**Kick-off memo: two-armed service robot on wheels**

Our crews lose hours fetching parts, packing kits and passing boxes between shelf, bench and van. We build our own field equipment, so we'll build the helper too: a wheeled robot with two arms and a head, working beside people. We need 50 a year.

What it must do:
- Carry 4 kg in either hand at 750 mm from the shoulder, and a 10 kg box in both hands close to the body.
- Grip parts up to 80 mm thick.
- Take a box by handles 400 mm above the floor and 150 mm ahead of its base. Raise its shoulders by at least 300 mm with the trunk upright.
- Hand a box to a bench beside it without driving.
- Drive at 0.8 m/s or more, move sideways along a shelf, and turn on the spot in a 1.0 m aisle.
- Keep its grip on the floor over 10 mm cable covers, and stand loaded on a 5 degree ramp.
- See its work and both hands.

Limits:
- Folded height under 1,400 mm, for the van. Mass at most 120 kg, for the van's lift.
- Six hours on our standard field pack: 50.6 V, 22 Ah, 11 kg, 230 x 120 mm and 250 mm high. A technician must get it out without dismantling the robot.
- Our tools fit the flange ISO 9409-1-31.5-4-M5. Both wrists need it.
- Dry indoor workshops. No cable may hang outside, where shelves catch it.

Safety:
- It sees people all round and stops before it drives into them.
- The emergency stop is category 1.
- If power fails, neither the body nor a load may drop.

Money: EUR 60,000 to build each robot, and no more than EUR 20,000 for tooling in all. We repair these ourselves, so an arm or a joint must come off without cutting a wire.

Processes and suppliers are open.

The designer's answer:

**What sizes the robot**

Three cases govern: 4 kg on a stretched arm, a 10 kg box taken low in front, and a loaded stop with the arms out. Each hand carries 5 kg of the box. I take 107 kg for the robot, so 117 kg loaded.

**Getting low without falling over**

1. **A folding column carries the trunk.** A two-stage mast with 300 mm of travel and 150 mm of overlap is 450 mm closed. On a 216 mm deck it puts the shoulder at 216 + 450 + 393 = 1,059 mm, which is 821 mm from the low handles: beyond the 750 mm asked for, and almost full stretch for 843 mm arms. Two links of 295 and 287 mm bring the shoulder down to 930 mm, and the handles to 727 mm.
2. **The knee folds backward.** The space before the base stays free for the box. Folded, the knee overhangs the rear by 35 mm.
3. **Each link is a pair of 12 mm aluminium 6061 plates.** The drive sits on one side and a ball bearing on a stub axle on the other. One plate, counted only 62 mm deep and through its screw holes, sees 450 Nm / 4,600 mm³ = 98 MPa, of the 240 at which it yields; fatigue at the holes is to be worked out.
4. **A waist axis turns ±90 degrees,** so the box reaches the side bench with the wheels still.

**A base that slides sideways**

5. **Four mecanum wheels, 152 mm across.** Two driven wheels with castors turn on the spot but can't move sideways. Four steered wheels can, but need eight motors. The base is 560 x 650 mm and its wheel covers sweep an 818 mm circle.
6. **The rear axle rocks.** On a rigid base a cable cover would lift one wheel, and mecanum wheels steer only while all four press. The axle tilts 1.5 degrees each way, which is 456 x sin 1.5° = 11.9 mm across the track. Two spring plungers hold it level up to 400 N x 0.17 m = 68 Nm.

**Eighteen joints from one pattern**

7. **Hollow joint modules in five sizes.** Each has a strain-wave reducer, frameless motor, brake, two encoders and driver board. One pattern gives 900 similar modules a year and one repair procedure. The bought motors sit in our own turned housings, with the bought reducers screwed on.

| Axis | Needs, Nm | Module rated / peak | Reducer average / peak | Brake at the joint |
|---|---|---|---|---|
| Lower pitch | about 190 | 300 / 450 | 316 / 453 | 480 |
| Middle pitch | about 190; 345 in its worst pose | 300 / 450 | 316 / 453 | 480 |
| Upper pitch | about 250, trunk level, loaded arms ahead | 300 / 450 | 316 / 453 | 480 |
| Waist | about 11 on the ramp; 70 with the trunk level and one loaded arm out sideways | 67 / 157 | 151 / 233 | 120 |
| Shoulder pitch, roll | 60 | 70 / 110 | 75 / 110 | 90 |
| Upper arm twist, elbow | 31; 36 at the elbow with the box | 34 / 57 | 34 / 57 | 50 |
| Forearm twist, wrist swing | 11; 13.5 at the swing with the box | 14 / 36 | 27 / 37 | 20 |
| Wrist pitch | 11 | 14 / 18 | 27 / 37 | 20 |

The column's needs are estimates. At the shoulder the load takes 4 x 9.81 x 0.823 = 32 Nm, and the arm's own weight about 28. Brake values are motor brake times ratio, such as 3 Nm x 160. In waist and arms the reducers' crossed roller bearings carry the tilting loads, except at the wrist's pitch. At the waist these reach about 170 Nm.

**Arms, wrists and fingers**

8. **Arm brackets are milled from aluminium 7075.** Upper arm, forearm and hand measure 280 + 290 + 273 = 843 mm.
9. **A belt drives the wrist's pitch.** The swing module already fills the wrist's centre. A second module beside it, 72 mm long, would stand out about 106 mm. Moved 100 mm up the forearm and joined by a 16 mm belt, it lets the cover end at 72.5 mm. The price is swing: 30 degrees outward and 90 inward.
10. **Parallel fingers open to 90 mm.** The drive gives 5 Nm for two 52 mm links, so 2.5 / 0.052 = 48 N per finger. At a friction of 0.5, 4 kg needs 39 N. The worm gear holds without power. So small a margin can drop a part, so the fingers close at the drive's 9 Nm peak, 4.5 / 0.052 = 87 N. The gear flanks then see 1,310 x √(9 / 5) = 1,758 MPa, over the 1,500 they endure without end. By the life curve of case-hardened steel they bear this for 50 million x (1,500 / 1,758)^13.2 = 6 million grips, which at 360 a day is over 40 years.

**Seeing, stopping and staying powered**

11. **The head turns and nods on two small servos** of 2 and 3 Nm; nodding takes about 1 Nm. Each has a brake that holds 2 Nm, or the head would nod when the power fails. The head carries a stereo camera, and each hand has its own camera.
12. **Three laser scanners lie inside the covers,** one low in front and two higher up that look out over the wheels. From 1 m/s the robot stops in 1² / (2 x 0.8) = 0.625 m, plus 0.1 m of reaction, within an 850 mm field.
13. **The stop button ramps all axes down,** and two contactors cut the drive power 1.5 s later.
14. **The pack hangs low in the front of the base.** Two hood screws, four pack screws and its plug free it, and it lifts out upward.
15. **The harness runs through the hollow joints:** 8 mm thick in the column, 5 and then 4 mm in the arms. Thirteen in-line connectors part it.

**Covers without moulds**

16. **The covers are printed.** There are 54 shapes, so EUR 20,000 would leave under EUR 400 for each mould. Most are nylon, 2.5 mm thick. Six wide ones are resin, carry nothing and take no threads. The deck is vacuum formed in ABS, as one simple form serves it.

**Making**

- Laser-cut sheet and plate: tray, top plate, chest plates, stays, head frame.
- Milled plate: column links, shoulder and waist seats, finger parts. Their outlines have cutter radii in the inside corners.
- Milled from the solid in three holdings: arm brackets, open to the cutter from foot and side.
- Turned: module housings, shafts, tubes and stub axles. Rotor shaft seats are ground.
- Sawn bar: posts and rocking axle.
- Hobbed, case-hardened and ground: gripper gears.
- Bought: motors, reducers, brakes, bearings, wheels and their drives, scanners, cameras, computer, belt.

**Assembly and service**

1. Build and test the modules on the bench.
2. Fit the front wheel drives and power parts to the tray. Build the rocking axle, scanners and pedestal onto the top plate, and join the two.
3. Fit battery and wheels, set the plungers on a level floor, then fit skirt and deck.
4. Build the column upward, then the chest, both shoulders and the head, joining the harness and closing the covers on the way.
5. Add each arm from the upper arm outward, then its gripper, again with covers.
6. Set the joint zeros, and test stops and limits.

With its covers open, an arm comes off at its shoulder screws and one connector.

**Check against the brief**

- 4 kg at 750 mm: met at the shoulder, 60 of 70 Nm rated with the load at 823 mm. The elbow's 31 of 34 rests on estimated weights, so the forearm must be weighed. The hand may sag about 12 mm in the worst arm position, an estimate to be tested.
- 10 kg in both hands: met for short carries only. With level forearms the elbow needs 36 Nm of its 34 rated, so they must slope on long ones. Each grip needs 49 N, a little over its rated 48, so it too closes at 87 N, with the hand level and one finger under the handle so that the box can't slip out. The fifth kilogram brings the wrist's swing to 11 + 9.81 x 0.253 = 13.5 Nm of its 14 rated, so long carries are to be tested.
- 80 mm parts: met, 90 mm.
- Low handles: met, 727 of 843 mm.
- Shoulder lift: met, 363 mm.
- Side bench: met, ±90 degrees. At full stretch box and arms shift the weight (10 x 0.823 + 2 x 28 / 9.81) / 117 = 0.12 m, and a wheel lifts at about 0.19 m.
- Speed: met, 13.2 rad/s x 0.076 m = 1.0 m/s. Sideways travel: met.
- 1.0 m aisle: met at 818 mm with the arms tucked in, or 878 mm with a contact edge 30 mm thick.
- 10 mm cable covers: all wheels stay loaded with one on a cover, 10 of 11.9 mm. Two at opposite corners need 20 mm, so the robot must cross square or the axle tilt further; climbing is to be tested.
- 5 degree ramp: met with the arms in. The brakes hold 149 N in the worst direction, and the loaded robot pulls 100 N. With both arms out sideways, 9.81 x sin 5° = 0.86 m/s² is too near the 0.93 that lifts a wheel, so the controller must prevent that.
- View of work and hands: to be tested.
- Folded height: met, 1,258 mm.
- Mass: met on paper, 100 kg nominal and 107 kg summed by link; to be weighed.
- Six hours: 1,113 Wh / 185 W = 6.0 h, with no margin; to be tested. An aged pack falls short, so the draw must drop or the crews be asked about swapping packs. The head's two brakes take 1 W of the 185 W, so the computer is limited to 44 W on average. The safety monitor will add to the 185 W, and the computer must save that too.
- Pack access: met.
- Tool flange: met for tools up to 40 mm wide, with four M5 on 31.5 mm and a 20 mm pilot. For wider ones the cable's sleeve, which stands 6 mm proud, must end flush and the cable be drawn back, or the tool be notched as the gripper is.
- Hidden cables: met. Touch pads would need 1 mm wires in the open at the fingers, so these have plain rubber pads. The motor's current sets the grip; how evenly it does so through the worm's friction is to be tested.
- People all round: missed. A 27 mm strip close before the front is unseen, and the beams lie low, so they don't guard outstretched arms. Yet beside and behind they run 223 mm up, over anyone lying there. A contact edge right round the base must stop the wheels; what carries it, its path round the wheel covers and its input at the safety relay are to be worked out. The controller lets the wheels only creep at 0.1 m/s sideways, backward and in turns on the spot: they then stop in 6 mm, plus 10 mm of reaction. The arms need safety-rated limits on force and speed, the wheels' included while they reach out, set by contact tests.
- Emergency stop: to be tested.
- Power failure: met. The brakes exceed every joint load above, and the head's hold 2 Nm against about 1. The wheels' slow the loaded robot at 210 / 117 = 1.8 m/s², and with the box held close it tips at about 2.5.
- Removal without cutting: met. A joint's board unplugs, and the harness draws out once its contacts are unclipped.
- Dry indoor workshops: met, with no water to seal out.
- Build cost and tooling: not costed, so both limits stay open until they are. Printed covers, plate frames and the shared module pattern serve them.

Other weak spots: the column's limits against tipping are held by the controller alone, with no mechanical stop. The middle pitch and the waist exceed their rated torque in their worst poses, so the motors can't hold these for long. The controller must hand such loads to the brakes, which hold 480 and 120 Nm. Sideways, with both arms out, a wheel lifts at an estimated 0.93 m/s² against a 0.8 m/s² stop, so the controller then keeps the speed to the 0.1 m/s creep. A safety-rated monitor beside the controller must watch the joint angles and that speed, and stop the robot before it can tip. Its place, and how it gets joint angles that it can trust, are to be worked out.

The model that follows has neither the contact edge nor this monitor yet. Both hold up its release, as do the arms' limits and their contact tests.

design.py (build123d, millimetres) builds the pieces and their assembly, and ends with product, the parts list, where each made piece names the folder of its shop programs. Its other words: bodies: what moves as one, the first standing still; joins: how the copies of a body hold; joints: a tree, each at 0 in the pose drawn; stops: copies that meet at the end of a range; loops: pins that close a linkage; couples: gears, screws, belts and cables; followers: pushed along until they touch; rolls: how it runs on the floor; cables: drawn only; order: each copy with the way it comes from, and how far; show: about six seconds of the product at work; along: threaded on before the wire is fixed; yearly: how many are made in a year; spec: the ratings, loads, sizes and flows of such a product; drives: what moves each axis; tools: tool points with their payload; tolerances: datums, sizes and fits that matter, by piece. Part 1 of 6:

FILE: design.py
"""A two-armed service robot on a folding column and four mecanum wheels."""

import math
from bisect import bisect
from collections import defaultdict
from dataclasses import dataclass
from functools import cache, partial
from itertools import accumulate

from build123d import *


def polar(r, angle):
    return r * math.cos(math.radians(angle)), r * math.sin(math.radians(angle))


def circle_of(r, count, start=30):
    return [polar(r, start + 360 * k / count) for k in range(count)]


def both(points, axis=0):
    """The points and their mirror images."""
    return [tuple(-v if i == axis and flip else v for i, v in enumerate(p)) for p in points for flip in (False, True)]


CUT, KEEP = Mode.SUBTRACT, Mode.INTERSECT
WALL = 2.5  # printed covers
GAP = 1.5  # between covers that move past each other
LEAD_IN = 0.5  # on seats and spigots
SEAM = 0.8  # width and depth of a groove where two panels of a cover meet

# Base
WHEEL_D, WHEEL_W, TRACK, WHEELBASE = 152, 50, 456, 450
AXLE_Z = WHEEL_D / 2
BASE_W, BASE_L = 560, 650
DECK_W, DECK_R, DECK_RIM, DECK_Z, DECK_T = 414, 88, 174, 216, 3
DECK_TAPER, DECK_EDGE = 7, 9
SKIRT_Z, SKIRT_NOTCH_Z, SKIRT_SPLIT = 33, 45, 125
SKIRT_INSET = DECK_T  # the deck's rim and the apron lap over the skirt
HUMP = [(126, 97, 12), (206, 97, 12), (263, 83, 0), (272, 80, 0), (277, 70, 0), (BASE_W / 2, 46, 0)]  # x, radius, shift up and back from the axle
APRON_NOTCH = [(70, 100), (84, 94), (117, 58)]  # x, z
APRON_EDGE = [(13, 58), (26, 94), (40, 131), (55, 157), (69, 172)]  # angle round the corner, z
STRIP_W, STRIP_H, STRIP_Z = 360, 20, 186
HOOD = [(DECK_Z, 149, -268), (255, 148, -262), (315, 145, -240), (410, 140, -172)]  # z, half width, front
HOOD_BACK, HOOD_R, HOOD_RIDGE, HOOD_FALL, HOOD_SPLIT = 180, 36, (-182, 393), 22, -25  # behind the ridge
HOOD_WELL_Z = 255

# Column
FOOT_Y, FOOT_Z = 15, 338
LOWER_L, UPPER_L, PELVIS_H = 295, 287, 184
LEAN = 15  # the knee folds backward
LOWER_FREE, LOWER_BACK = 25, 85  # the controller lets the lower link lean back by the first plus half the knee's angle, and by the second at most
BARREL_R, BARREL_W, BARREL_EDGE = 68, 144, 5
CHEEK_X = BARREL_W / 2 + GAP
LOWER_W, LOWER_EDGE, LOWER_SPLIT = 210, 26, 38
DUCT_X = 112
DUCT = [(22, 64, 18), (22, LOWER_L - 2, 16)]  # y, z, radius
UPPER_SPLIT = 75
PEDESTAL_D, BARREL_SEAM = 116, 33
WELL_X, WELL_Y, WELL_SEAL_T = LOWER_W / 2 + 3, FOOT_Y - BARREL_R - 10, 3  # the hood's well
PELVIS = [(-70, -117, 117, -70, 70, 6), (5, -117, 117, -70, 70, 5), (65, -118, 118, -77, 77, 4), (120, -118, 118, -78, 78, 4), (182, -118, 118, -83, 83, 4)]  # z, x0, x1, y0, y1, fullness
PELVIS_WAIST = [(-76, 84, 200), (-52, 102, 200), (-20, 114, 200), (25, 124, 175), (65, 118, 130), (90, 100, 108), (120, 94, 98), (150, 96, 97), (190, 106, 99)]  # z, half width, half depth
PELVIS_NOTCH = 20

# Chest, from the waist's output face
SHOULDER_X, SHOULDER_Z = 235, 209
CHEST = [(0.5, 104, 82, 2.4, 0), (117, 160, 112, 2.9, 0.15), (291, 164.5, 115, 2.9, 0.15), (331, 107, 80, 2.1, 0.15), (315, 43, 43, 2, 0.03)]  # z, half width, half depth, fullness, tilt
CHEST_RECESS = (126, 91, 90)  # width, top, depth from the middle
COLLAR_GROOVES, GROOVE_W = 56, 1.6
NECK_D, NECK_TOP = 76, 350

# Head, from the middle between the ears
HEAD_Y, HEAD_Z = -18, 424
NOD_Y, NOD_Z = -26, -28  # the pitch axis
HEAD = [(-118, -107, 107, -73, 60, (3, 2.3)), (-58, -107, 107, -73, 60, (3, 2.3)), (-30, -110, 110, -75, 60, (3, 2.3)), (10, -109, 109, -73, 60, (3, 2.3)), (38, -102, 102, -68, 56, (2.8, 2.3)), (92, -100, 100, -66, 54, (2.7, 2.3))]  # y, x0, x1, z0, z1, fullness
VISOR_Y, VISOR_TILT = -52, 16
BROW = [(-140, 108, 99), (-95, 112, 108), (-50, 115, 113), (-10, 115, 108), (50, 111, 88)]  # y, half width, top
BROW_FRONT = [(-136, 112), (-107, 54), (-58, 4), (-42, -44)]  # y, z
BROW_BACK = [(-10, -44), (44, -10), (44, 30), (-28, 120)]
EAR_D, EAR_X, EAR_CAP_D = 82, 128, 54
BEZEL_SUNK, BROW_WALL = 6, 4.5
EYE, EYE_X, EYE_Z = (30, 47), 36, -7

# Arm: the left one, hanging, with +x outward
UPPER_ARM_L, FOREARM_L, HAND_L = 280, 290, 273
RING_Z, RING_D, RING_H = 190, 105, 7
ELBOW_OFFSET = 22
SHOULDER_R, SHOULDER_W, SHOULDER_CHEEK = 60, 96, 66  # depths
SHOULDER_NECK = [(-83, 64), (-10, 56)]  # x, radius
UPPER_ARM = [(-RING_Z + RING_H / 2, -52.5, 52.5, -52.5, 52.5, 2), (-150, -50.5, 50.5, -53.5, 53.5, 2.1), (-110, -47, 47, -61, 61, 2.6), (-70, -44, 44, -68, 68, 3.4), (-42, -49, 49, -70, 70, 4), (-20, -58, 58, -71, 71, 4.5), (-2, -61, 61, -71, 71, 4.5), (61, -61, 61, -71, 71, 4.5)]
ELBOW_R, ELBOW_W, ELBOW_EDGE = 54, 88, 9
ELBOW_NECK = [(5, -41, 41, -18, 50, 2.6), (35, -47, 47, -24, 62, 2.3), (60, -50.5, 50.5, -28, 72, 2), (UPPER_ARM_L - RING_Z - RING_H / 2 - 1, -52, 52, -30, 74, 2)]
ELBOW_CHEEK_R, ELBOW_FACES = 57, (-57, 64)
FOREARM_SEAM = 131
FOREARM = [(-FOREARM_SEAM + 0.5, -46, 46, -24, 68, 2), (-100, -46, 51, -24, 68, 2.3), (-72, -48, 62, -26, 67, 3.3), (-45, -53, 68, -38, 64, 4.5), (-22, -60, 70, -53, 59, 5), (-2, -62, 70, -57, 57, 5), (ELBOW_CHEEK_R, -62, 70, -57, 57, 5)]
WRIST = [(-26, -40, 42, -27, 27, 4), (3, -41, 44, -30, 30, 4), (28, -43, 46, -44, 44, 3.2), (60, -44, 47, -45, 45, 2.8), (110, -45, 47, -45, 45, 2.3), (FOREARM_L - FOREARM_SEAM - 0.5, -46, 46, -46, 46, 2)]
BELT_CENTRES, BELT_COVER_R, BELT_COVER_X, LID_T = 100, (31, 34.5), (34, 66, 72.5), 1.6
HUB_R, HUB_W, HUB_NECK_W, HUB_CAP = 31, 93, 38, 9
FLANGE_Z, WRIST_CHEEK_Z = 53, -17
WRIST_ARCH = (-4, 42, 80)  # x and z of its crown, and its radius

# Gripper, from the wrist's centre
GRIPPER = [(-168, -37, 36, -31, 44, 2.5), (-130, -39, 36, -32, 47, 2.7), (-95, -41, 34, -32, 46, 3.4), (-FLANGE_Z - 1.5, -41, 32, -32, 44.5, 3.8)]
GRIPPER_POD = (26, 54, 30, 66, 134)  # x0, x1, depth, top, bottom
GRIPPER_RECESS, GRIPPER_SEAM = (6, -14, -80, -128), -116  # x, y, top, bottom

POSE = dict(pitch=13, roll=6.5, twist=22, elbow=43, turn=10, nod=7, swing=12)

# Screws, all of class 10.9 and set in medium thread locker: pitch, clearance hole, head diameter, counterbore, key
THREADS = {2: (0.4, 2.4, 3.8, 4.4, 1.5), 2.5: (0.45, 2.9, 4.5, 5, 2), 3: (0.5, 3.4, 5.5, 6, 2.5), 4: (0.7, 4.5, 7, 7.6, 3), 5: (0.8, 5.5, 8.5, 9.4, 4), 6: (1, 6.6, 10, 11, 5), 8: (1.25, 9, 13, 14, 6)}
SCREW_LENGTHS = (4, 5, 6, 8, 10, 12, 14, 16, 20, 25, 30, 35, 40, 45, 50, 55, 60)
DRILL_POINT = 118
TAPPING_D, TAPPING_L, PILOT_D = 2.9, 13, 2.3  # thread-forming screws in printed posts
POST_D, POST_GRIP, WELL_FLOOR = 10, 5, 2  # screw posts and wells in covers
POST_HOLE, POST_WELL, POST_SPIGOT, POST_SOCKET, POST_FLOAT = 3.4, 6.6, 6, 6.3, 0.7  # a slotted socket is drawn out so far each way
BEARINGS = {"6802": (15, 24, 5), "6804": (20, 32, 7), "6805": (25, 37, 7), "6807": (35, 47, 7), "MR128": (8, 12, 3.5), "6701": (12, 18, 4), "6702": (15, 21, 4), "6704": (20, 27, 4)}  # bore, outside, width
BOARD_T = 1.6
SLIP, BOND = 0.03, 0.05  # off the shaft of a spigot, and of a bonded seat
SNUG, SEATED, UNDER = 0.02, 0.01, 0.03  # interference of a bearing's outer and inner ring, and of a pin, tube or hub in its reamed hole
EASY = 0.02  # play of a dowel, and of a motor bearing's outer ring
DOWEL_LENGTHS = (6, 8, 10, 12, 14, 16, 18, 20, 22, 24, 26, 28, 30, 32, 35, 40, 45, 50)
DOWEL_FLOAT = 0.3  # each way along the slot of a dowel that only clocks
FRAME_DOWEL = (6, 20)  # between the plates of the base and the column


@dataclass(frozen=True)
class Header:
    """A keyed, latching right-angle header of four ways in a row, and its crimp plug, which stands so far out of it."""
    pitch: float
    amps: float
    size: tuple  # depth, width, height
    plug: float
    hole: float  # in the board
    wire: float


SMALL, MIDDLE, LARGE = Header(2.5, 8, (8.5, 11, 4.4), 6, 1, 1.3), Header(3, 12.5, (10, 15.6, 5.6), 9, 1.2, 1.5), Header(5.7, 26, (14, 24, 8.5), 12, 1.8, 2.2)


@dataclass(frozen=True)
class InLine:
    """A keyed, latching connector between two lengths of harness, with crimp contacts that click into its housings and can be drawn out again."""
    name: str
    size: tuple  # length when mated, width, height
    ways: str
    grams: int


COLUMN_LINE = InLine("Column", (40, 24, 12), "2 x 30 A and 10 x 8 A", 18)
ARM_LINE = InLine("Arm", (28, 16, 8), "2 x 15 A, 2 signals and 1 coax", 6)
WRIST_LINE = InLine("Wrist", (24, 10, 6), "2 x 8 A, 2 signals and 1 coax", 3)
HEAD_LINE = InLine("Head", (20, 7, 4), "10 shielded ways for USB 3, 1 A", 1)


@dataclass(frozen=True)
class Reducer:
    """A flat, housed strain-wave unit. It is one size larger than a long one of the same torque. The bolt circles in its case and flange are drilled to order."""
    size: int
    d: float
    torque: tuple  # the limits for the average and for the repeated peak
    grams: tuple  # ring, output, wave generator


@dataclass(frozen=True)
class Joint:
    """A hollow-shaft joint module. Its output face is z = 0, its body lies below, and the harness comes in along x. Cup, brake, board and cover are turned by BAY."""
    size: int  # the module's frame number
    d: float
    nose: float  # the output stands so far proud of the plate that carries the module
    seat: float  # that plate's thickness
    ring: float  # length of the reducer's outer ring
    pilot: float
    flange: float
    spigot: float
    seat_screws: tuple  # thread, radius
    output_screws: tuple
    rear_screw: float
    stator: tuple  # diameter, length
    bearing: str
    brake: tuple  # diameter, length, holding torque
    tube: tuple  # outside, bore
    cover: float
    ratio: int
    watts: int
    torque: tuple  # held for good (within the reducer's limit for the average torque), peak
    leads: float  # across the motor's three leads
    dowel: float  # clocks the seat and the output, and so gives the joint its zero
    harness: float  # the thickest that passes
    header: Header
    header_r: float
    reducer: Reducer
    steady: str  # the ball bearing that carries the cable tube's free end in the rotor shaft
    seal: tuple  # outside and width of the lip seal between these two, which keeps the reducer's grease from brake and encoders
    code_ring: float  # outside of the output encoder's ring
    board_bore: float
    screws: tuple = (6, 6)  # in the seat, in the output

    z_seat = property(lambda j: -j.nose - j.seat)
    z_housing = property(lambda j: j.z_seat - j.ring)
    z_stator = property(lambda j: j.z_housing - BEARINGS[j.bearing][2])
    z_bearing = property(lambda j: j.z_stator - j.stator[1] - 1)
    z_cup = property(lambda j: j.z_bearing - SPIGOT_H)
    z_brake = property(lambda j: j.z_bearing - BEARINGS[j.bearing][2] - LIP)
    z_encoder = property(lambda j: j.z_brake - j.brake[1] - 0.5)
    z_tail = property(lambda j: j.z_encoder - ENCODER_T)
    z_head = property(lambda j: j.z_housing + j.ring / 2)
    z_board = property(lambda j: j.z_encoder - 5.5)
    z_cover = property(lambda j: j.z_board - BOARD_T)
    z_end = property(lambda j: j.z_cover - j.cover)
    z_plug = property(lambda j: j.z_cover - j.header.size[2] / 2)
    z_lane = property(lambda j: j.z_end + j.harness / 2 + 0.2)
    z_wave = property(lambda j: j.z_housing + SPIGOT_H + 0.5)
    shaft = property(lambda j: BEARINGS[j.bearing][0])
    rim = property(lambda j: j.seat_screws[1] - j.rear_screw / 2 - 1.5)  # inner radius of the cup and the cover
    socket = property(lambda j: (j.header_r, j.header_r + j.header.size[0]))
    plug_end = property(lambda j: j.socket[1] + j.header.plug)
    splice = property(lambda j: j.plug_end - 2)  # where the board's lead leaves the harness
    bus_pins = property(lambda j: [(j.header_r + 1.5, k * j.header.pitch, j.header.hole) for k in (-1.5, -0.5, 0.5, 1.5)])
    read_head = property(lambda j: (j.code_ring / 2 + 0.3, j.shaft / 2 + 4.3, j.shaft / 2 + 7.3))  # radii: at the output's ring, at the motor's, outside
    seat_dowel = property(lambda j: next(v for v in DOWEL_LENGTHS if v >= j.ring + 2 * j.dowel + 1.5))
    output_dowel = property(lambda j: next(v for v in DOWEL_LENGTHS if v >= 2 * j.dowel + 1))
    lead = property(lambda j: (1.5 + (j.leads - j.stator[0]) / 2, 0))  # where the motor's leads pass the cup
    seat_holes = property(lambda j: circle_of(j.seat_screws[1], j.screws[0], 180 / j.screws[0]))
    output_holes = property(lambda j: circle_of(j.output_screws[1], j.screws[1], 180 / j.screws[1]))
    rear_holes = property(lambda j: circle_of(j.seat_screws[1], 3, 60))
    cover_holes = property(lambda j: circle_of(j.seat_screws[1], 3, 30))
    brake_holes = property(lambda j: circle_of(j.brake[0] / 2 - 2.5, 2, 90))


SPIGOT_H, LIP, ENCODER_T, BRAKE_SCREW, SLEEVE = 2, 1.5, 2, 2, 1.2
BAY, READ_HEAD_AT, READ_HEAD_W, WAVE_SPRING, GROMMET = 42, 225, 8, 0.5, 0.5  # angles from the harness to the header, and from there to the read head
J14 = Joint(14, 58, 3, 6, 17.5, 42, 36, 16, (2.5, 25.5), (3, 13), 2.5, (44, 12), "6802", (34, 7, 0.2), (8, 6.5), 6, 100, 80, (14, 36), 3, 2.5, 4, SMALL, 9.5,
            Reducer(17, 62, (27, 37), (200, 140, 30)), "MR128", (12, 3), 16, 11)
J17 = Joint(17, 78, 6, 7, 18, 58, 50, 22, (3, 35), (4, 18), 3, (60, 14), "6804", (46, 8, 0.5), (12, 10), 7, 100, 150, (34, 57), 4, 3, 5, MIDDLE, 13.5,
            Reducer(20, 78, (34, 57), (280, 210, 45)), "6701", (18, 3), 20, 15)
J20 = Joint(20, 90, 6, 8, 23, 66, 58, 26, (4, 39.5), (5, 22), 3, (68, 18), "6805", (54, 9, 0.9), (15, 13), 7, 100, 250, (70, 110), 4, 4, 5, MIDDLE, 17,
            Reducer(25, 90, (75, 110), (460, 360, 80)), "6702", (21, 3), 22, 17)
J25 = Joint(25, 110, 7, 8, 28, 82, 74, 32, (5, 49), (6, 28), 3, (85, 14), "6807", (66, 9, 1.2), (20, 18), 11, 100, 300, (67, 157), 4, 5, 8, MIDDLE, 22,
            Reducer(32, 112, (151, 233), (820, 700, 160)), "6704", (26, 4), 28, 22, (6, 8))
J32 = Joint(32, 120, 8, 12, 32, 92, 84, 40, (6, 53.5), (8, 31), 4, (94, 28), "6807", (76, 14, 3), (20, 18), 11, 160, 600, (300, 450), 6, 6, 8, LARGE, 22,
            Reducer(40, 126, (316, 453), (1300, 1100, 280)), "6704", (26, 4), 28, 22, (12, 8))
JOINTS = (J14, J17, J20, J25, J32)

# Chassis
TRAY_X, TRAY_T, TRAY_Z, TRAY_Y = 190, 3, 36, (-262, 150)
TRAY_EDGE = 0.3  # edge break
FLOOR_Z, MOTOR_X = TRAY_Z + TRAY_T, TRAY_X - TRAY_T
TOP_Z, TOP_T, TOP_W, TOP_L = 150, 10, 380, 630
CHASSIS_POSTS = both([(165, -165), (165, -10), (165, 130)])
DECK_POSTS = both([(129, -110), (70, 156)])
DECK_POST_L = DECK_Z - DECK_T - TOP_Z - TOP_T
CHASSIS_POST, DECK_POST = (16, TOP_Z - FLOOR_Z, 6), (12, DECK_POST_L, 4)  # diameter, length, thread
TIE, TIE_AT = (16, 2 * MOTOR_X, 6), (-WHEELBASE / 2, 134)  # keeps the tray's walls upright under the front wheels' load
SIDE_TABS, END_TABS = [(178, -40), (178, -95), (140, -288)], both([(70, -295)])
GEARMOTOR = (60, 160, 40, 14, 50)  # frame, length, pilot, shaft, shaft length
GEARMOTOR_HOLES = circle_of(26, 4, 45)
ROLLERS, ROLLER_R, ROLLER_L = 9, 14, 48
ROCKER_Z, ROCKER_W, ROCKER_H, EAR_T, EAR_Z = 108, 60, 20, 8, 44  # the rear axle's bar, and the plates at its ends
PIVOT_Z, PIVOT_D, PIVOT_L, HANGER_T, ROCK = 86, 16, 77, 12, 1.5
AXLE_SCREWS = [(y, ROCKER_Z + ROCKER_H / 2) for y in (-20, 0, 20)]
PIVOT_SCREWS, HANGER_SCREWS, BUFFER_X, BUFFER_H = both(both([(11, 12)]), 1), both([(18, 0)]), 140, 18
SET_SCREW = (5, 10)
PLUNGER, PLUNGER_X, PLUNGER_NEWTONS, PLUNGER_NUT = (16, 1.5, 60), 170, 400, (24, 8)  # thread, pitch and length; its lock nut's key and height
PLUNGER_PIN, PLUNGER_STROKE = (7, 8), 6  # diameter, and how far it stands out
BATTERY, BATTERY_Y, BATTERY_EAR = (230, 120, 250), -132, (24, 18, 4)
CLIP, CLIP_AT = (19, 5, 5.5), (100, 138)  # base, cable, height of its middle
POWER_BOARD, POWER_BOARD_AT, POWER_BOARD_HOLES, SPACER_H = (130, 80), (0, 107), both(both([(60, 35)]), 1), 10
POWER_TERMINALS = {"converter": (-42, -30), "battery": (-14, -30), "contactor": (14, -30), "relay": (42, -30), "charger": (-42, 30), "switch": (-14, 30), "wheels": (14, 30), "column": (42, 30), "release": (57, -4)}
FUSE_PEGS = {name: (x + 2, 0) for name, (x, y) in POWER_TERMINALS.items() if y > 0}
UNITS = {"Contactor": ((50, 44, 60), [(-110, -30), (112, 62)]), "Converter": ((100, 58, 26), [(0, -22)]), "Safety relay": ((68, 84, 70), [(110, -10)]), "Braking clamp": ((50, 70, 30), [(-115, 45)])}  # size, places on the tray
SCANNER, SCANNER_HEAD, SCANNER_HOLES, SCAN_Z, SCAN_WINDOW = (50, 50, 49), (38, 22), both(both([(20, 20)]), 1), 63, 10  # body; diameter and length of the head; height of the beam over its foot
# Three scanners lie inside the covers and see all round, past the wheels and over them, but for a strip of 27 close before the front. The lowest beam is 87 over the floor, and meets a ramp of 5 degrees 990 past its foot, beyond the longest field
FRONT_SCANNER, SCAN_SLOT_X = (0, -290), 90  # it hangs under the top plate, and looks through a slot in the shade of the apron's notch
SIDE_SCANNERS, SCAN_GAP = both([(131, 146)]), 17  # they stand on it, and look through a gap between deck and hood
SCAN_POCKET = [(WELL_X + WALL, HOOD_SPLIT - 0.5), (141, HOOD_SPLIT - 0.5), (150.5, -190), (200, -190), (200, 198), (70, 198), (WELL_X + WALL, 158)]  # that gap from above
STAY_T, STAY_Y, STAY_Z, STAY_FLANGES, STAY_X, STAY_W = 3, SKIRT_INSET + WALL + 0.5 - BASE_L / 2, 50, (39, 20), 99, 38  # the channels behind the end panels
STAY_SCREWS, LEDGE_SCREWS = [p for x in (STAY_X, -STAY_X) for p in ((x - 9, -287), (x + 9, -287))], both([(STAY_X, -306)])
PANEL_HOLE, PANEL_WINDOW, PANEL_Z, PANEL_PARTS = 22.3, 30, 118, {"Main switch": -72, "Reset button": -24, "Release key": 24, "Charge socket": 72}

# Column frames
PLATE_T, OUTPUT_X = 12, 76
PLATE_X = OUTPUT_X + J32.z_seat  # inner faces of the plates inside a barrel
PLATE_R, CHEEK_R = 62, 60
PEDESTAL_H, PEDESTAL_W, PEDESTAL_SCREWS = FOOT_Z - TOP_Z - TOP_T, 104, (-42, -14, 14, 42)
PEDESTAL_DOWELS = (-28, 28)
WEB_Y, WEB_SCREWS, WEB_DOWEL = (-8, 54), (2, 44), 23
UPPER_WEBS, LOWER_WEBS = (88, UPPER_L - 80), (90, LOWER_L - 92)
STUB_D, STUB_FLANGE, STUB_HOLES = 28, (56, 5), circle_of(21, 3, 90)
BARREL_WELL_R, BARREL_WELL_AT = 54, 30
BARREL_WELL, CHEEK_WELL = polar(BARREL_WELL_R, BARREL_WELL_AT), polar(47, 30)
END_ACCESS = [polar(BARREL_WELL_R, a + LEAN) for a in (BARREL_WELL_AT, 180 - BARREL_WELL_AT)]  # holes in the cheeks, in line with the barrel covers' screws when the column stands as drawn
KNEE_ACCESS = [polar(BARREL_WELL_R, a + s * BARREL_WELL_AT + 2 * LEAN) for a in (0, 180) for s in (1, -1)]
PEDESTAL_WELLS = both([BARREL_WELL, (30, -72)])
UPPER_WELLS = [*both(both([BARREL_WELL]), 1), *both([(BARREL_WELL[0], UPPER_L + BARREL_WELL[1])]), (-17, 146), (50, 146)]
LOWER_WELLS = [*both([(CHEEK_WELL[0], -CHEEK_WELL[1]), (CHEEK_WELL[0], LOWER_L + CHEEK_WELL[1])]), (-32, 66), (49, 112)]
PELVIS_WELLS = both([(CHEEK_WELL[0], -CHEEK_WELL[1]), (20, 58)])
WAIST_SEAT_Z, WAIST_SEAT_T, WAIST_SEAT_SCREWS = PELVIS_H + J25.z_seat, 10, both(both([(OUTPUT_X + PLATE_T / 2, 19)]), 1)
WAIST_SEAT_DOWELS, WAIST_GRIP = both([(OUTPUT_X + PLATE_T / 2, 0)]), 5.5

# Chest frame
CORE_Y, CORE_X, CORE_T, WAIST_T, NECK_PLATE_Z, NECK_PLATE_T = 48, 62, 4, 12, 285, 8
PITCH_X = 156  # output face of the shoulder pitch module
CORE_SCREW_X, SHOULDER_SCREW_Z = 45, 39
CORE_FEET = both([(22, WAIST_T / 2), (52, WAIST_T / 2)])
CORE_SCREWS = both([(CORE_SCREW_X, NECK_PLATE_Z + NECK_PLATE_T / 2), *((PITCH_X - J20.nose - J20.seat / 2, SHOULDER_Z + s * SHOULDER_SCREW_Z) for s in (1, -1))])
CORE_DOWEL, SHOULDER_DOWEL_Z, WAIST_DOWELS = (4, 12), 27, both([(37, WAIST_T / 2)])  # the dowels carry the shear, and the screws only clamp: 1100 N on each at the roll drive's peak, 90 MPa
SHOULDER_DOWELS = both([(PITCH_X - J20.nose - J20.seat / 2, SHOULDER_Z + s * SHOULDER_DOWEL_Z) for s in (1, -1)])
TRUNK_LINE_Z, ARM_LINE_AT = 160, (72, 126)
CHEST_POSTS, CHEST_WELLS = both([(90, 266), (95, 142), (78, 72)]), both([(52, 262), (28, 26)])
CHEST_PILOTS, CHEST_POST_HOLE = CHEST_POSTS[2:], 4  # each shell locates on two posts only, and its screws have room for the print's shrinkage
COMPUTER, COMPUTER_Z, CONTROLLER, CONTROLLER_Z = (110, 72, 110), 99, (90, 24, 70), 205
COMPUTER_HOLES, CONTROLLER_HOLES = both(both([(46, 46)]), 1), both([(38, 0)])
STOP_Z, STOP_PANEL_Y, CHEST_SPLIT = 215, 108, 4
RELEASE_X, RELEASE_PANEL_Y = 52, 102  # each arm's release button lies in a well beside the stop button

# Head mechanism
SERVO_D, SERVO_L, SERVO_BORE, SERVO_HORN = 40, 38, 9, 28
SERVO_HOLES, HORN_HOLES = circle_of(15, 4, 45), circle_of(10, 4, 45)
YAW_Z = NECK_PLATE_Z + NECK_PLATE_T + SERVO_L
YOKE_T, NOD_AT = 4, (HEAD_Y + NOD_Y, HEAD_Z + NOD_Z - NECK_TOP)
HEAD_FRAME_T, HEAD_FRAME_Y, HEAD_WELLS = 3, 48, [(-8, 0), (8, 0), (0, 30)]
HEAD_LINES = {"eyes": (16, 0), "head camera": (16, 12)}  # the connectors on its side; each half passes the bushes of the neck
MASK_Y, MASK_POSTS, EAR_SCREWS, EAR_PAD = -97, both([(76, 0)]), both([(12, 0)]), 110.5
MATRIX, MASK_RIM, NECK_HOLE = (116, 56), (-1.7, -0.2), 10
HOOK_R, HOOK, HOOK_BARB = 21, (1.6, 12, 12), 0.8  # of the ear caps; thickness, width, length to the barb
CAMERA, CAMERA_Z, CAMERA_LENSES, CAMERA_HOLES = (124, 29, 24), 77, (-47.5, -13, 8, 47.5), both([(44, 0)])
CAMERA_MOUNT, CAMERA_PORT, CAMERA_LEG, CAMERA_LEG_SCREWS = both([(9, 0)]), (-30, 0), (-31, -3, 22), [(-24, 31), (-10, 31)]  # the bracket's leg: front, back, bottom
PROJECTOR, BEZEL_RECESS = (6, 21, 14), (152, 37)  # middle and size of the oval window round the third lens

# Arm brackets
ROLL_Y, ELBOW_X, BELT_X, SWING_Y = 50, 46, 44, 35.5  # output faces of the modules that lie across the arm
SHOULDER_FRONT_WELLS, SHOULDER_REAR_WELLS = circle_of(J20.seat_screws[1], 3, 0), both([(-52, 22)], 1)
UPPER_ARM_WELLS, UPPER_ARM_POSTS = both([(14, -75)]), both([(35, -78)])
ELBOW_WELLS = both(both([polar(J17.seat_screws[1], 30)]), 1)
FOREARM_WELLS, FOREARM_POSTS, FOREARM_WEB = [(36, -68), (47, -68)], [(-36.5, -84), (-36.5, -112)], 19
WRIST_WELLS, WRIST_POSTS, LID_WELLS, WRIST_STEM, WRIST_WEB = [(39, 46), (39, 70)], [(-34, 94), (0, 65)], [*both([(13, 38)]), (0, 69)], 24, 25
# The wrist's bearing has two rows whose lines of pressure cross the axis 24 apart. With the belt's pull and the swing drive's peak one row carries 2.4 kN, of the 3.9 that it bears
WRIST_BEARING, WRIST_BEARING_X, WRIST_PLATE_T, NIP = (35, 47, 10), 36.5, 8, 0.2  # seat and journal are so much shorter than the rings, so that both are clamped
WRIST_RIB_W, WRIST_RIB_T = 30, 6  # ties the frame's plate to its saddle, inside the cover
WRIST_PLATE_X, JOURNAL_X = BELT_X + J14.z_seat + WRIST_PLATE_T, WRIST_BEARING_X + WRIST_BEARING[2]  # outer faces of the frame's plate and of the bearing
PRESSER, PRESSER_HOLES, PRESSER_THREAD = (41.5, 56.4, 1.5), circle_of(26, 8, 0), 7  # clamps that bearing's outer ring
FRAME_BUSH, FRAME_BUSH_AT = (6.4, 7.8, WRIST_PLATE_T), (14, 61)  # here the harness passes the plate, inside the belt
GUIDE_X, GUIDE_R, GUIDE_Z, GUIDE_T, GUIDE_FOOT = 66.5, 10, 8, 1.2, 10  # of the cable guide: its floor, the radius and the start of its chute, its wall, its foot's width
GUIDE_SCREW_Z, GUIDE_PEG_Z, GUIDE_GRIP = 34.5, 50, 4
UPPER_ARM_SLOT, UPPER_ARM_LINE_AT, FOREARM_SLOT, FOREARM_LINE_AT = (0, 73, 0, 57), (52, 30), (-3, 62, 16, 39), (56, 20.5)  # slots: y, z, slant, length; connectors: x, and the way along the slot
SLOT_W = 10
JACK, JACK_X, JACK_LUG, PULLEY_PILOT = (4, 12), 26.5, (16, 9), (14, 16, 10)  # the bolt that tensions the belt; the sleeve that centres the driven pulley
SHOULDER_RIB, HAND_YOKE_T = 25, 8
PULLEY_TEETH, PULLEY_D, PULLEY_GRIP, BELT, TAKE_UP = 28, 43.35, 14, (16, 1.5), 0.75  # belt 16 AT5/340; its module slides so far each way to tension it
BELT_EDGE_X, BELT_PLAY = JOURNAL_X + 2, 0.3
TOOL_R, TOOL_PILOT, TOOL_DOWEL, TOOL_T = 15.75, 20, (5, 12), 7  # ISO 9409-1-31.5-4-M5
TOOL_HOLES = circle_of(TOOL_R, 4, 45)
HUB_BUSH_T, CROSS_SLEEVE, CROSS_CABLE_Z = 1.5, (4.2, 5.2, 11), 1.5  # wall of the bushes in the brackets' feet; bore, outside and length of the sleeve in the wrist cross, and its height
HUB_WELLS, TOOL_CABLE, TOOL_SLEEVE = both([(7, 4 - FLANGE_Z)]), 23, (4.8, 6, TOOL_T + 6)  # the sleeve is held in the flange, and lies in an open notch of the gripper's base

# Gripper
GEAR_MODULE, GEAR_TEETH, PINION_TEETH, GEAR_W, BACKLASH = 1, 20, 14, 8, 0.08
JOURNAL_D, KNURL_D, PINION_BORE, PINION_FLAT = 8, 7, 6, 2.25
FINGER_PIVOT, IDLER = (26, -164), (10, -152)
PINION = tuple(Vector(-IDLER[0], IDLER[1]) + Vector(polar(GEAR_MODULE * (GEAR_TEETH + PINION_TEETH) / 2, 70)))[:2]
FINGER_L, FINGER_OFFSET, FINGER_KNEE, FINGER_ANGLE, FINGER_RANGE = 52, (16, 6), (24, -34), 7, (-20.5, 30.5)
TIP_L, TIP_FACE, TIP_FORK, TIP_HOLE, PAD = 57, 5.5, 6, (-1.5, -48), (2, 16, 32)
PALM_GAP, PALM_T, LINK_T, PIN_D, RUN = 9, 5, 4, 5, 0.1
PALM_Y, FINGER_W = PALM_GAP / 2 + PALM_T, 28
TONGUE_Z, TONGUE_FRONT, TONGUE_REAR, PALM_WELLS = -72, (-13, 13), (-22, 22), [(-23.5, -84), (18, -92)]
GRIP_BOX, GRIP_CAN, GRIP_PILOT = (-20, 38, 40, 26), (28, 32, 16), 0.8  # the gearbox from its shaft: both ends, width, depth; the motor's diameter, length and depth; height of the pilot
GRIP_MOTOR_HOLES, GRIP_KEY, GRIP_DRIVER, GRIP_DRIVER_Z = both([(3, 14), (32, 14)], 1), 2.5, (32, 22, 7), -89.5
PINION_JOURNAL, PINION_BUSH, SHAFT_FLOAT = (10, 8.3), (10.03, 12, 4), 0.06  # diameter and end; the bushes take the teeth's 1220 N at the motor's 8 Nm peak (16 MPa), and the motor's shaft floats in the pinion and only turns it
HAND_LINE_AT = (-19, -112)
GEAR_BUSH, GEAR_CASE = (JOURNAL_D + 0.05, 10, PALM_T), 0.3
HAND_CAMERA, HAND_CAMERA_TAB, HAND_LENS = (20, 17, 32), (12, 2, (37, 47)), (11, 3.5)  # the tab: width, thickness, heights of its holes
HAND_CAMERA_AT = (-4, -PALM_Y - HAND_CAMERA[1] / 2, -148)  # on the front palm plate, where it looks between the fingers


# ---------------------------------------------------------------- Shapes and features


def rod(d, a, b):
    a, b = Vector(a), Vector(b)
    return Solid.make_cylinder(d / 2, (b - a).length, Plane(a, z_dir=b - a))


def block(xs, ys, zs):
    return Solid.make_box(*(abs(b - a) for a, b in (xs, ys, zs)), Plane((min(xs), min(ys), min(zs))))


def across_x(x):
    """The plane at x whose sketch axes are y and z."""
    return Plane.YZ.offset(x)


def across_y(y):
    """The plane at y whose sketch axes are x and z; it looks to the front."""
    return Plane.XZ.offset(-y)


def turned(profile, on=Plane.XY):
    """The solid of a profile (radius, height) about the normal of a plane."""
    face = Face(Wire.make_polygon([on.from_local_coords((r, 0, z)) for r, z in profile]))
    return Solid.revolve(face, 360, Axis(on.origin, on.z_dir))


def prism(outline, on, depth):
    """The solid of a polygon or a flat face, from a plane along its normal."""
    face = Face(Wire.make_polygon(outline)) if isinstance(outline, list) else outline
    return Solid.extrude(on.location * face, on.z_dir * depth)


def belted(*circles):
    """The face inside a band laid round circles (x, y, radius), given anticlockwise; radius 0 is a corner."""
    spans = []
    for (x0, y0, r0), (x1, y1, r1) in zip(circles, circles[1:] + circles[:1]):
        normal = math.degrees(math.atan2(y1 - y0, x1 - x0) - math.acos((r0 - r1) / math.hypot(x1 - x0, y1 - y0)))
        spans.append((Vector(x0, y0) + Vector(polar(r0, normal)), Vector(x1, y1) + Vector(polar(r1, normal)), normal))
    edges = []
    for (x, y, r), (_, arrive, before), (leave, end, after) in zip(circles, spans[-1:] + spans[:-1], spans):
        if (leave - arrive).length > 1e-6:
            edges.append(Edge.make_three_point_arc(arrive, Vector(x, y) + Vector(polar(r, before + (after - before) % 360 / 2)), leave))
        edges.append(Edge.make_line(leave, end))
    return Face(Wire(edges))


def rounded_box(x, y0, y1, r):
    return belted((x - r, y0 + r, r), (x - r, y1 - r, r), (r - x, y1 - r, r), (r - x, y0 + r, r))


def end_edges(solid, axis):
    """The edges of the two end faces along an axis."""
    faces = solid.faces().filter_by(axis).sort_by(axis)
    return faces[0].edges() + faces[-1].edges()


def drum(r, width, edge):
    """A barrel about X with rounded edges."""
    solid = rod(2 * r, (-width / 2, 0, 0), (width / 2, 0, 0))
    return solid.fillet(edge, end_edges(solid, Axis.X))


def section(z, x0, x1, y0, y1, n, tilt=0):
    """A closed outline at height z. n: 2 an ellipse, 6 nearly square; (toward y1, toward y0) if they differ."""
    x, y, count, fine = (x0 + x1) / 2, (y0 + y1) / 2, 28, []
    for k in range(721):
        c, s = polar(1, 90 + k / 2)
        power = n[s < 0] if isinstance(n, tuple) else n
        r = (abs(c) ** power + abs(s) ** power) ** (-1 / power)
        fine.append(Vector(x + (x1 - x) * r * c, y + (y1 - y) * r * s, z + tilt * (y1 - y) * r * s))
    run = [0, *accumulate((b - a).length for a, b in zip(fine, fine[1:]))]
    spots = [(bisect(run, s := run[-1] * k / count) - 1, s) for k in range(count)]
    points = [fine[i] + (fine[i + 1] - fine[i]) * ((s - run[i]) / (run[i + 1] - run[i])) for i, s in spots]
    return Wire([Edge.make_spline(points, periodic=True, parameters=list(range(count + 1)))])


def closing(row, depth, how):
    """Rows that close an end over depth: a "dome", or a barrel about "x" or "y"."""
    z, x0, x1, y0, y1, n = row
    x, y, rows = (x0 + x1) / 2, (y0 + y1) / 2, []
    for f in (0.1, 0.2, 0.3, 0.4, 0.5, 0.6, 0.7, 0.8, 0.87, 0.93, 0.97, 0.99, 1):
        fx, fy = 1 if how == "x" else f, 1 if how == "y" else f
        rows.append((z + depth * (1 - math.sqrt(1 - f * f)), x + (x0 - x) * fx, x + (x1 - x) * fx, y + (y0 - y) * fy, y + (y1 - y) * fy, n))
    return rows


def even(rows):
    """Rows at even steps, on curves that pass through the given ones and never overshoot them."""
    flat = [(*r[:5], *(r[5] if isinstance(r[5], tuple) else (r[5], r[5]))) for r in rows]
    steps = [math.hypot(b[0] - a[0], max(abs(v - u) for u, v in zip(a[1:5], b[1:5]))) for a, b in zip(flat, flat[1:])]
    rates = [[(v - u) / h for u, v in zip(a, b)] for a, b, h in zip(flat, flat[1:], steps)]
    slopes = [rates[0], *([2 * p * q / (p + q) if p * q > 0 else 0 for p, q in zip(a, b)] for a, b in zip(rates, rates[1:])), rates[-1]]
    out, count = [], max(round(sum(steps) / 15), 6)
    for i in range(count):
        s, k = i * sum(steps) / (count - 1), 0
        while k < len(steps) - 1 and s > steps[k]:
            s, k = s - steps[k], k + 1
        t, h = s / steps[k], steps[k]
        r = [(1 + 2 * t) * (1 - t) ** 2 * a + t * (1 - t) ** 2 * h * p + t * t * (3 - 2 * t) * b + t * t * (t - 1) * h * q for a, b, p, q in zip(flat[k], flat[k + 1], slopes[k], slopes[k + 1])]
        out.append((*r[:5], (r[5], r[6])))
    return out


def lofted(rows, wall=0, start=None, end=None, at=Plane.XY):
    """A smooth solid along Z through rows (z, x0, x1, y0, y1, n). start, end: (depth, how) closes that end. With wall: the room inside, which runs past an open end."""
    def slope(k, i):
        a, b = rows[max(k - 1, 0)], rows[min(k + 1, len(rows) - 1)]
        return (b[i] - a[i]) / (b[0] - a[0])

    rows = [(r[0], *(r[i] + wall * math.hypot(1, slope(k, i)) * (1 if i % 2 else -1) for i in range(1, 5)), r[5]) for k, r in enumerate(rows)]
    for way, how in ((1, start), (-1, end)):
        first, *rest = rows[::way]
        first = (first[0] + way * wall * (1 if how else -0.4), *first[1:])
        rows = ((closing(first, way * (how[0] - wall), how[1]) if how else [first]) + rest)[::way]
    return Solid.make_loft([at.location * section(*r) for r in even(rows)])


def thread_depth(d):
    return 2 * d + 1


def looking(plane):
    """The same plane from behind, with the same x."""
    return Plane(plane.origin, plane.x_dir, -plane.z_dir)


def flipped(points):
    """For a plane that looks down."""
    return [(x, -y) for x, y in points]


def drilled(profile, on, points):
    """Cuts a hole of this profile (radius, height) at each point of a plane."""
    add([turned(profile, Plane(on.from_local_coords(p), on.x_dir, on.z_dir)) for p in points], mode=CUT)


def holes(d, on, points, depth):
    """Plain holes into the face that lies in a plane."""
    drilled([(0, 0), (d / 2, 0), (d / 2, -depth), (0, -depth)], on, points)


def slots(d, on, points, depth, travel=TAKE_UP):
    """Holes that are drawn out so far each way along the plane's x."""
    add([prism(belted((x - travel, y, d / 2), (x + travel, y, d / 2)), on, -depth) for x, y in points], mode=CUT)


def tapped(d, on, points, depth=None):
    """Blind tapped holes for screws that go so deep; the tap goes further, and the drill further still."""
    reach, pitch = depth or thread_depth(d), THREADS[d][0]
    core, depth, floor = (d - pitch) / 2, reach + 1.3 * pitch, reach + 3 * pitch
    drilled([(0, 0), (d / 2, 0), (d / 2, -depth), (core, -depth), (core, -floor), (0, -floor - core / math.tan(math.radians(DRILL_POINT / 2)))], on, points)


def clearance(d, on, points, depth, sunk=0):
    """Clearance holes for screws of this thread, with counterbores if the heads are sunk."""
    hole, head = THREADS[d][1] / 2, THREADS[d][3] / 2
    drilled([(0, 0), *([(head, 0), (head, -sunk), (hole, -sunk)] if sunk else [(hole, 0)]), (hole, -depth), (0, -depth)], on, points)


def tight_on(d):
    """The reamed hole that grips a dowel."""
    return d - (UNDER if d >= 3 else SNUG)


def dowel_holes(d, on, points, depth):
    """Blind reamed holes that grip dowels which go so deep; the reamer goes further, and the drill further still."""
    r, core = tight_on(d) / 2, d / 2 - 0.1
    drilled([(0, 0), (r, 0), (r, -depth - 0.5), (core, -depth - 0.5), (core, -depth - 1.5), (0, -depth - 1.5 - core / math.tan(math.radians(DRILL_POINT / 2)))], on, points)


def bored(d, on, depth, points=((0, 0),)):
    """A seat with its lead-in."""
    drilled([(0, 0), (d / 2 + LEAD_IN, 0), (d / 2, -LEAD_IN), (d / 2, -depth), (0, -depth)], on, points)


def module_seat(j, on, t, way=1):
    """Cuts what takes a module's outer ring, which bears on the face in this plane; the screws come from the far side. way: -1 if the module's x is opposite to the plane's."""
    bored(j.pilot, on, t)
    clearance(j.seat_screws[0], looking(on.offset(-t)), j.seat_holes, t, t - j.seat + j.seat_screws[0] + 0.2)
    holes(j.dowel + EASY, on, [(way * j.seat_screws[1], 0)], t)


HUB_GRIP = 3  # under the sunk heads of a module's output screws


def module_hub(j, on, t, grip=HUB_GRIP):
    """Cuts what takes a module's output, which bears on the face in this plane."""
    bored(j.spigot, on, t)
    clearance(j.output_screws[0], looking(on.offset(-t)), j.output_holes, t, t - grip)
    holes(j.dowel + EASY, on, [(j.output_screws[1], 0)], t)


# ---------------------------------------------------------------- The skin
# Each function gives a link's outer body, or with a wall the room inside it.


def base_plan(inset):
    return rounded_box(DECK_W / 2 - inset, inset - BASE_L / 2, BASE_L / 2 - inset, DECK_R - inset)


@cache
def deck_skin(wall=0):
    inset, low = wall / math.cos(math.radians(DECK_TAPER)), DECK_RIM - wall
    with BuildPart() as skin:
        foot = Pos(0, 0, low) * base_plan(inset - wall * math.tan(math.radians(DECK_TAPER)))
        extrude(foot, DECK_Z - wall - low, dir=(0, 0, 1), taper=DECK_TAPER)
        fillet(skin.faces().sort_by(Axis.Z)[-1].edges(), DECK_EDGE - wall)
    return skin.part


def hump(wall=0):
    """The mudguard of the front left wheel."""
    rims = [Plane((x - wall * (r < AXLE_Z + 5), shift - WHEELBASE / 2, AXLE_Z + shift), (0, 0, -1), (1, 0, 0)) * Wire.make_circle(r - wall) for x, r, shift in HUMP]
    return Solid.make_loft(rims, ruled=True)

@cache
def skirt_skin(wall=0):
    """The front half of the skirt."""
    with BuildPart() as skin:
        add(prism(base_plan(SKIRT_INSET + wall), Plane.XY.offset(SKIRT_Z - 9), DECK_RIM - SKIRT_Z + 9 + wall))
        add([hump(wall), hump(wall).mirror(Plane.YZ)])
        add(block((-300, 300), (-400, wall), (SKIRT_Z - wall, 200)), mode=KEEP)
    return skin.part


@cache
def hood_skin(wall=0):
    ridge = Plane((0, *HOOD_RIDGE), (1, 0, 0), (0, *polar(1, 90 - HOOD_FALL))).offset(-wall)
    rims = [Pos(0, 0, z - wall * (z == DECK_Z)) * rounded_box(x - wall, y + 1.2 * wall, HOOD_BACK - wall - (z - DECK_Z) / 10, HOOD_R - wall).outer_wire() for z, x, y in HOOD]
    plan = Wire.make_polygon(SCAN_POCKET)
    pocket = prism(Face(plan.offset_2d(wall, Kind.INTERSECTION) if wall else plan), Plane.XY.offset(DECK_Z + SCAN_GAP + wall), -2 * SCAN_GAP)
    with BuildPart() as skin:
        add(Solid.make_loft(rims))
        split(bisect_by=ridge, keep=Keep.BOTTOM)
        fillet(skin.faces().filter_by(GeomType.PLANE).sort_by(Axis.Z)[-1].edges(), 7 - wall)
        well = WELL_X + wall
        add(block((-well, well), (WELL_Y - wall, 300), (HOOD_WELL_Z - wall, 450)), mode=CUT)
        add([pocket, pocket.mirror(Plane.YZ)], mode=CUT)
    return skin.part


@cache
def pedestal_skin(wall=0):
    r, x, y = BARREL_R - wall, BARREL_W / 2 - wall, PEDESTAL_D / 2 - wall
    with BuildPart() as skin:
        with BuildSketch(Plane.YZ):
            Circle(r)
            Rectangle(2 * y, FOOT_Z - HOOD_WELL_Z + 8 + wall, align=(Align.CENTER, Align.MAX))
        extrude(amount=x, both=True)
    return skin.part


def link_outline(length, wall, blend):
    """A column link from the knee at the origin to its far barrel, at a negative length below it. Its front is set back toward the knee, so that two links fold flat."""
    r, way = BARREL_R - wall, math.copysign(1, length)
    fall = math.degrees(math.asin(BARREL_R / abs(length)))
    across, along = Vector(polar(1, 180 + way * fall)), Vector(polar(1, way * (90 + fall)))
    corner = across * -wall + along * math.sqrt((BARREL_R + blend) ** 2 - blend ** 2)
    root, touch = (corner + across * (blend + wall)).normalized() * r, Vector(0, length) + across * r
    with BuildSketch() as side:
        with BuildLine():
            ThreePointArc((r, 0), (0, -way * r), root)
            RadiusArc(root, corner, -way * (blend + wall))
            Line(corner, touch)
            ThreePointArc(touch, (0, length + way * r), (r, length))
            Line((r, length), (r, 0))
        make_face()
    return side.sketch.face()


@cache
def upper_link_skin(wall=0):
    """From the knee's axis up."""
    x = BARREL_W / 2 - wall
    solid = prism(link_outline(UPPER_L, wall, 2), across_x(-x), 2 * x)
    return solid.fillet(BARREL_EDGE - wall, end_edges(solid, Axis.X))


@cache
def lower_link_skin(wall=0):
    """From the foot's axis up."""
    x = LOWER_W / 2 - wall
    solid = prism(Pos(0, LOWER_L) * link_outline(-LOWER_L, wall, 6), across_x(-x), 2 * x)
    duct = prism(belted(*((y, z, r - wall) for y, z, r in DUCT)), across_x(x - 9), DUCT_X - LOWER_W / 2 + 9)
    with BuildPart() as skin:
        add(solid.fillet(LOWER_EDGE - wall, end_edges(solid, Axis.X)))
        add(duct.fillet(3.5 - wall, duct.faces().sort_by(Axis.X)[-1].edges()))
    return skin.part


@cache
def pelvis_skin(wall=0):
    """From the hip's axis."""
    waist = lofted([(z, -x, x, -y, y, 2) for z, x, y in PELVIS_WAIST], wall)
    return (lofted(PELVIS, wall, start=(-PELVIS[0][0], "x")) & waist).solid()


@cache
def chest_skin(wall=0):
    rises, insets = (-0.4, 0.3, -0.5, -1.2, -1), (1.35, 1.05, 1, 0, 0.1)
    rims = [section(z + wall * rise, wall * inset - x, x - wall * inset, wall * inset - y, y - wall * inset, n, tilt) for (z, x, y, n, tilt), rise, inset in zip(CHEST, rises, insets)]
    width, top, depth = CHEST_RECESS
    with BuildPart() as skin:
        add(Solid.make_loft(rims, ruled=True))
        with BuildSketch(across_y(wall - depth)):
            with Locations((0, top + wall)):
                RectangleRounded(width + 2 * wall, 90, 5 + wall, align=(Align.CENTER, Align.MAX))
        extrude(amount=40, mode=CUT)
    return skin.part


ALONG_Y = Plane((0, 0, 0), (-1, 0, 0), (0, 1, 0))  # rows run backward, and their y is the height


@cache
def head_skin(wall=0):
    return lofted(HEAD, wall, start=(56, "dome"), end=(50, "dome"), at=ALONG_Y)


@cache
def brow_skin(wall=0):
    """The hood over the head, with its ears; the room inside is open to the front."""
    def arch(y, x, top):
        x, top = x - wall, top - wall
        half = [(x - 3, -60), (x, -20), (x - 2, 15), (x - 12, top - 55), (x - 25, top - 20), (x - 38, top - 5), (x - 58, top - 0.5)]
        points = [Vector(u, y, v) for u, v in [*half, (0, top), *((-u, v) for u, v in half[::-1])]]
        return Wire([Edge.make_spline(points, parameters=[0, 40, 75, 110, 147, 167, 187, 237, 287, 307, 327, 364, 399, 434, 474]), Edge.make_line(points[-1], points[0])])

    side = [(y - 4 * wall, z - wall * (z < 0)) for y, z in BROW_FRONT] + [(y - 1.1 * wall * (z > -40), z - wall * (z < -40)) for y, z in BROW_BACK]
    r, x = EAR_D / 2 - wall, EAR_X - wall
    ear = [(r + 11, 103), (r, x - 5), (EAR_CAP_D / 2 + 2 - wall, x)]
    with BuildPart() as skin:
        add(Solid.make_loft([arch(*row) for row in BROW]))
        add(prism(side, across_x(-150), 300), mode=KEEP)
        add(turned([(0, -x), *((u, -v) for u, v in ear[::-1]), *ear, (0, x)], Plane.YZ))
    return skin.part


def shoulder_neck(grow=0):
    (x0, r0), (x1, r1) = SHOULDER_NECK
    return turned([(0, x0 + min(grow, 0)), (r0 + grow, x0 + min(grow, 0)), (r1 + grow, x1), (0, x1)], Plane.YZ)


@cache
def shoulder_skin(wall=0):
    """From the shoulder's centre."""
    y = SHOULDER_W / 2 - wall
    with BuildPart() as skin:
        add(shoulder_neck(-wall))
        add([rod(2 * (SHOULDER_R + 1 + GAP + wall), (0, s * y, 0), (0, s * 90, 0)) for s in (1, -1)], mode=CUT)
        add(rod(2 * (SHOULDER_R - wall), (0, -y, 0), (0, y, 0)))
    return skin.part


@cache
def upper_arm_skin(wall=0):
    y = SHOULDER_CHEEK - wall
    return (lofted(UPPER_ARM, wall, end=(UPPER_ARM[-1][0], "y")) & block((-99, 99), (-y, y), (-300, 99))).solid()


@cache
def elbow_skin(wall=0):
    """From the elbow's axis."""
    x = ELBOW_W / 2 - wall
    with BuildPart() as skin:
        add(lofted(ELBOW_NECK, wall))
        add([rod(2 * (ELBOW_CHEEK_R + GAP + wall), (s * x, 0, 0), (s * 90, 0, 0)) for s in (1, -1)], mode=CUT)
        add(drum(ELBOW_R - wall, 2 * x, ELBOW_EDGE - wall))
    return skin.part


@cache
def forearm_skin(wall=0):
    """From the elbow's axis."""
    inner, outer = ELBOW_FACES
    return (lofted(FOREARM, wall, end=(ELBOW_CHEEK_R, "x")) & block((inner + wall, outer - wall), (-99, 99), (-300, 99))).solid()


def belt_outline(inset=0):
    return belted((0, 0, BELT_COVER_R[0] - inset), (0, BELT_CENTRES, BELT_COVER_R[1] - inset))


@cache
def wrist_skin(wall=0):
    """From the wrist's centre."""
    x0, x1, _ = BELT_COVER_X
    with BuildPart() as skin:
        add(lofted(WRIST, wall, start=(-WRIST[0][0], "x")))
        add(prism(belt_outline(wall), across_x(x0 - wall), x1 - x0 + 2 * wall))
    return skin.part


@cache
def hub_skin(wall=0):
    """The two round caps and their necks, from the wrist's centre."""
    y, x = HUB_W / 2 - wall, HUB_NECK_W / 2 - wall
    with BuildPart() as skin:
        with BuildSketch(Plane.XZ) as face:
            Circle(HUB_R - wall)
            Rectangle(2 * x, FLANGE_Z + wall, align=(Align.CENTER, Align.MAX))
            fillet(face.vertices().filter_by_position(Axis.Y, -HUB_R, -10), 8 + wall)
        extrude(amount=y, both=True)
        fillet(end_edges(skin.part, Axis.Y).filter_by(lambda e: e.center().Z > 1.5 - FLANGE_Z), 3.5 - wall)
    return skin.part


@cache
def gripper_skin(wall=0):
    x0, x1, depth, top, bottom = GRIPPER_POD
    pod = prism(Pos((x0 + x1) / 2 - 4, 0) * rounded_box((x1 - x0) / 2 + 4 - wall, wall - depth / 2, depth / 2 - wall, 10 - wall), Plane.XY.offset(wall - bottom), bottom - top - 2 * wall)
    with BuildPart() as skin:
        add(lofted(GRIPPER, wall) & block((-60, 60), (-60, 60), (GRIPPER[0][0] + 0.5 + wall, 0)))
        x, y, top, bottom = GRIPPER_RECESS
        add(block((x - wall, 60), (y + wall, -60), (top + wall, bottom - wall)), mode=CUT)
        add(pod)
    return skin.part


# ---------------------------------------------------------------- Joint modules


def revolved(*profile):
    """Adds the body of a half section (radius, z) about Z."""
    with BuildSketch(Plane.XZ) as half:
        Polygon(*profile, align=None)
    revolve(half.sketch, Axis.Z)


def ring(inside, outside, z0, z1):
    revolved((inside / 2, z0), (outside / 2, z0), (outside / 2, z1), (inside / 2, z1))


def make_housing(j):
    r, seat, stator, pilot, c = j.d / 2, (BEARINGS[j.bearing][1] + EASY) / 2, j.stator[0] / 2, (j.pilot - SLIP) / 2, LEAD_IN
    front, top, lip = j.z_housing, j.z_housing + LIP, BEARINGS[j.bearing][1] / 2 - LIP
    with BuildPart() as housing:
        revolved((lip, top), (pilot - c, top), (pilot, top - c), (pilot, front), (r - c, front), (r, front - c), (r, j.z_cup + c), (r - c, j.z_cup),
                 (stator + c, j.z_cup), (stator, j.z_cup + c), (stator, j.z_stator), (seat + c, j.z_stator), (seat, j.z_stator + c), (seat, front), (lip, front))
        tapped(j.seat_screws[0], Plane.XY.offset(front), j.seat_holes, long_thread(j.seat_screws[0]))
        dowel_holes(j.dowel, Plane.XY.offset(front), [(j.seat_screws[1], 0)], (j.seat_dowel - j.ring) / 2)
        tapped(j.rear_screw, looking(Plane.XY.offset(j.z_cup)).rotated((0, 0, BAY)), j.rear_holes, long_thread(j.rear_screw))
    return housing.part


def long_thread(d):
    """Long screws come in steps of 5."""
    return 1.5 * d + 6


def make_bearing_cup(j):
    """Closes the motor, holds the brake, and carries the board on its rim. The rear bearing floats in it, on a wave spring."""
    r, (_, outside, width), spigot, c = j.d / 2, BEARINGS[j.bearing], (j.stator[0] - SLIP) / 2, LEAD_IN
    seat, lip, top = (outside + EASY) / 2, outside / 2 - LIP, j.z_bearing
    with BuildPart() as cup:
        revolved((seat + c, top), (spigot - c, top), (spigot, top - c), (spigot, j.z_cup), (r - c, j.z_cup), (r, j.z_cup - c), (r, j.z_board + c), (r - c, j.z_board),
                 (j.rim, j.z_board), (j.rim, j.z_brake), (lip, j.z_brake), (lip, top - width - WAVE_SPRING), (seat, top - width - WAVE_SPRING), (seat, top - c))
        clearance(j.rear_screw, Plane.XY.offset(j.z_cup), j.rear_holes, j.z_cup - j.z_board)
        tapped(j.rear_screw, looking(Plane.XY.offset(j.z_board)), flipped(j.cover_holes))
        holes(BRAKE_SCREW, Plane.XY.offset(top), j.brake_holes, width + LIP)  # tapped
        holes(j.leads + SLEEVE, Plane.XY.offset(top), [j.lead], width + LIP)
    return cup.part


def make_rotor_shaft(j, stock=0):
    """The wave generator is pressed against one side of its collar, and the front bearing against the other; its head takes the tube's seal, and its tail the tube's bearing. stock: what the lathe leaves on both seats for the grinder."""
    (inside, outside, width), k = BEARINGS[j.steady], 0.3
    r, head, collar, bore = (j.shaft + SEATED) / 2 + stock, (j.shaft + UNDER) / 2 + stock, j.shaft / 2 + 1.5, (inside + outside) / 4
    top, end, seal, seat = j.z_head, j.z_tail, j.seal[0] / 2, (outside + EASY) / 2
    with BuildPart() as shaft:
        revolved((bore, top - j.seal[1]), (seal, top - j.seal[1]), (seal, top - k), (seal + k, top), (head - k, top), (head, top - k), (head, j.z_wave), (collar, j.z_wave), (collar, j.z_housing),
                 (r, j.z_housing), (r, end + k), (r - k, end), (seat + k, end), (seat, end + k), (seat, end + width), (bore, end + width))
    return shaft.part


def make_tube_seal(j):
    """Its lip looks at the grease, and is drawn as it is before the tube spreads it."""
    r, outside, top, end = j.tube[0] / 2, j.seal[0] / 2, j.z_head, j.z_head - j.seal[1]
    with BuildPart() as seal:
        revolved((outside, top), (outside, end), (r + 0.4, end), (r - 0.15, top - 0.6), (r + 0.3, top), (r + 0.8, top), (r + 1.1, end + 1), (outside - 0.6, end + 1), (outside - 0.6, top))
    return seal.part
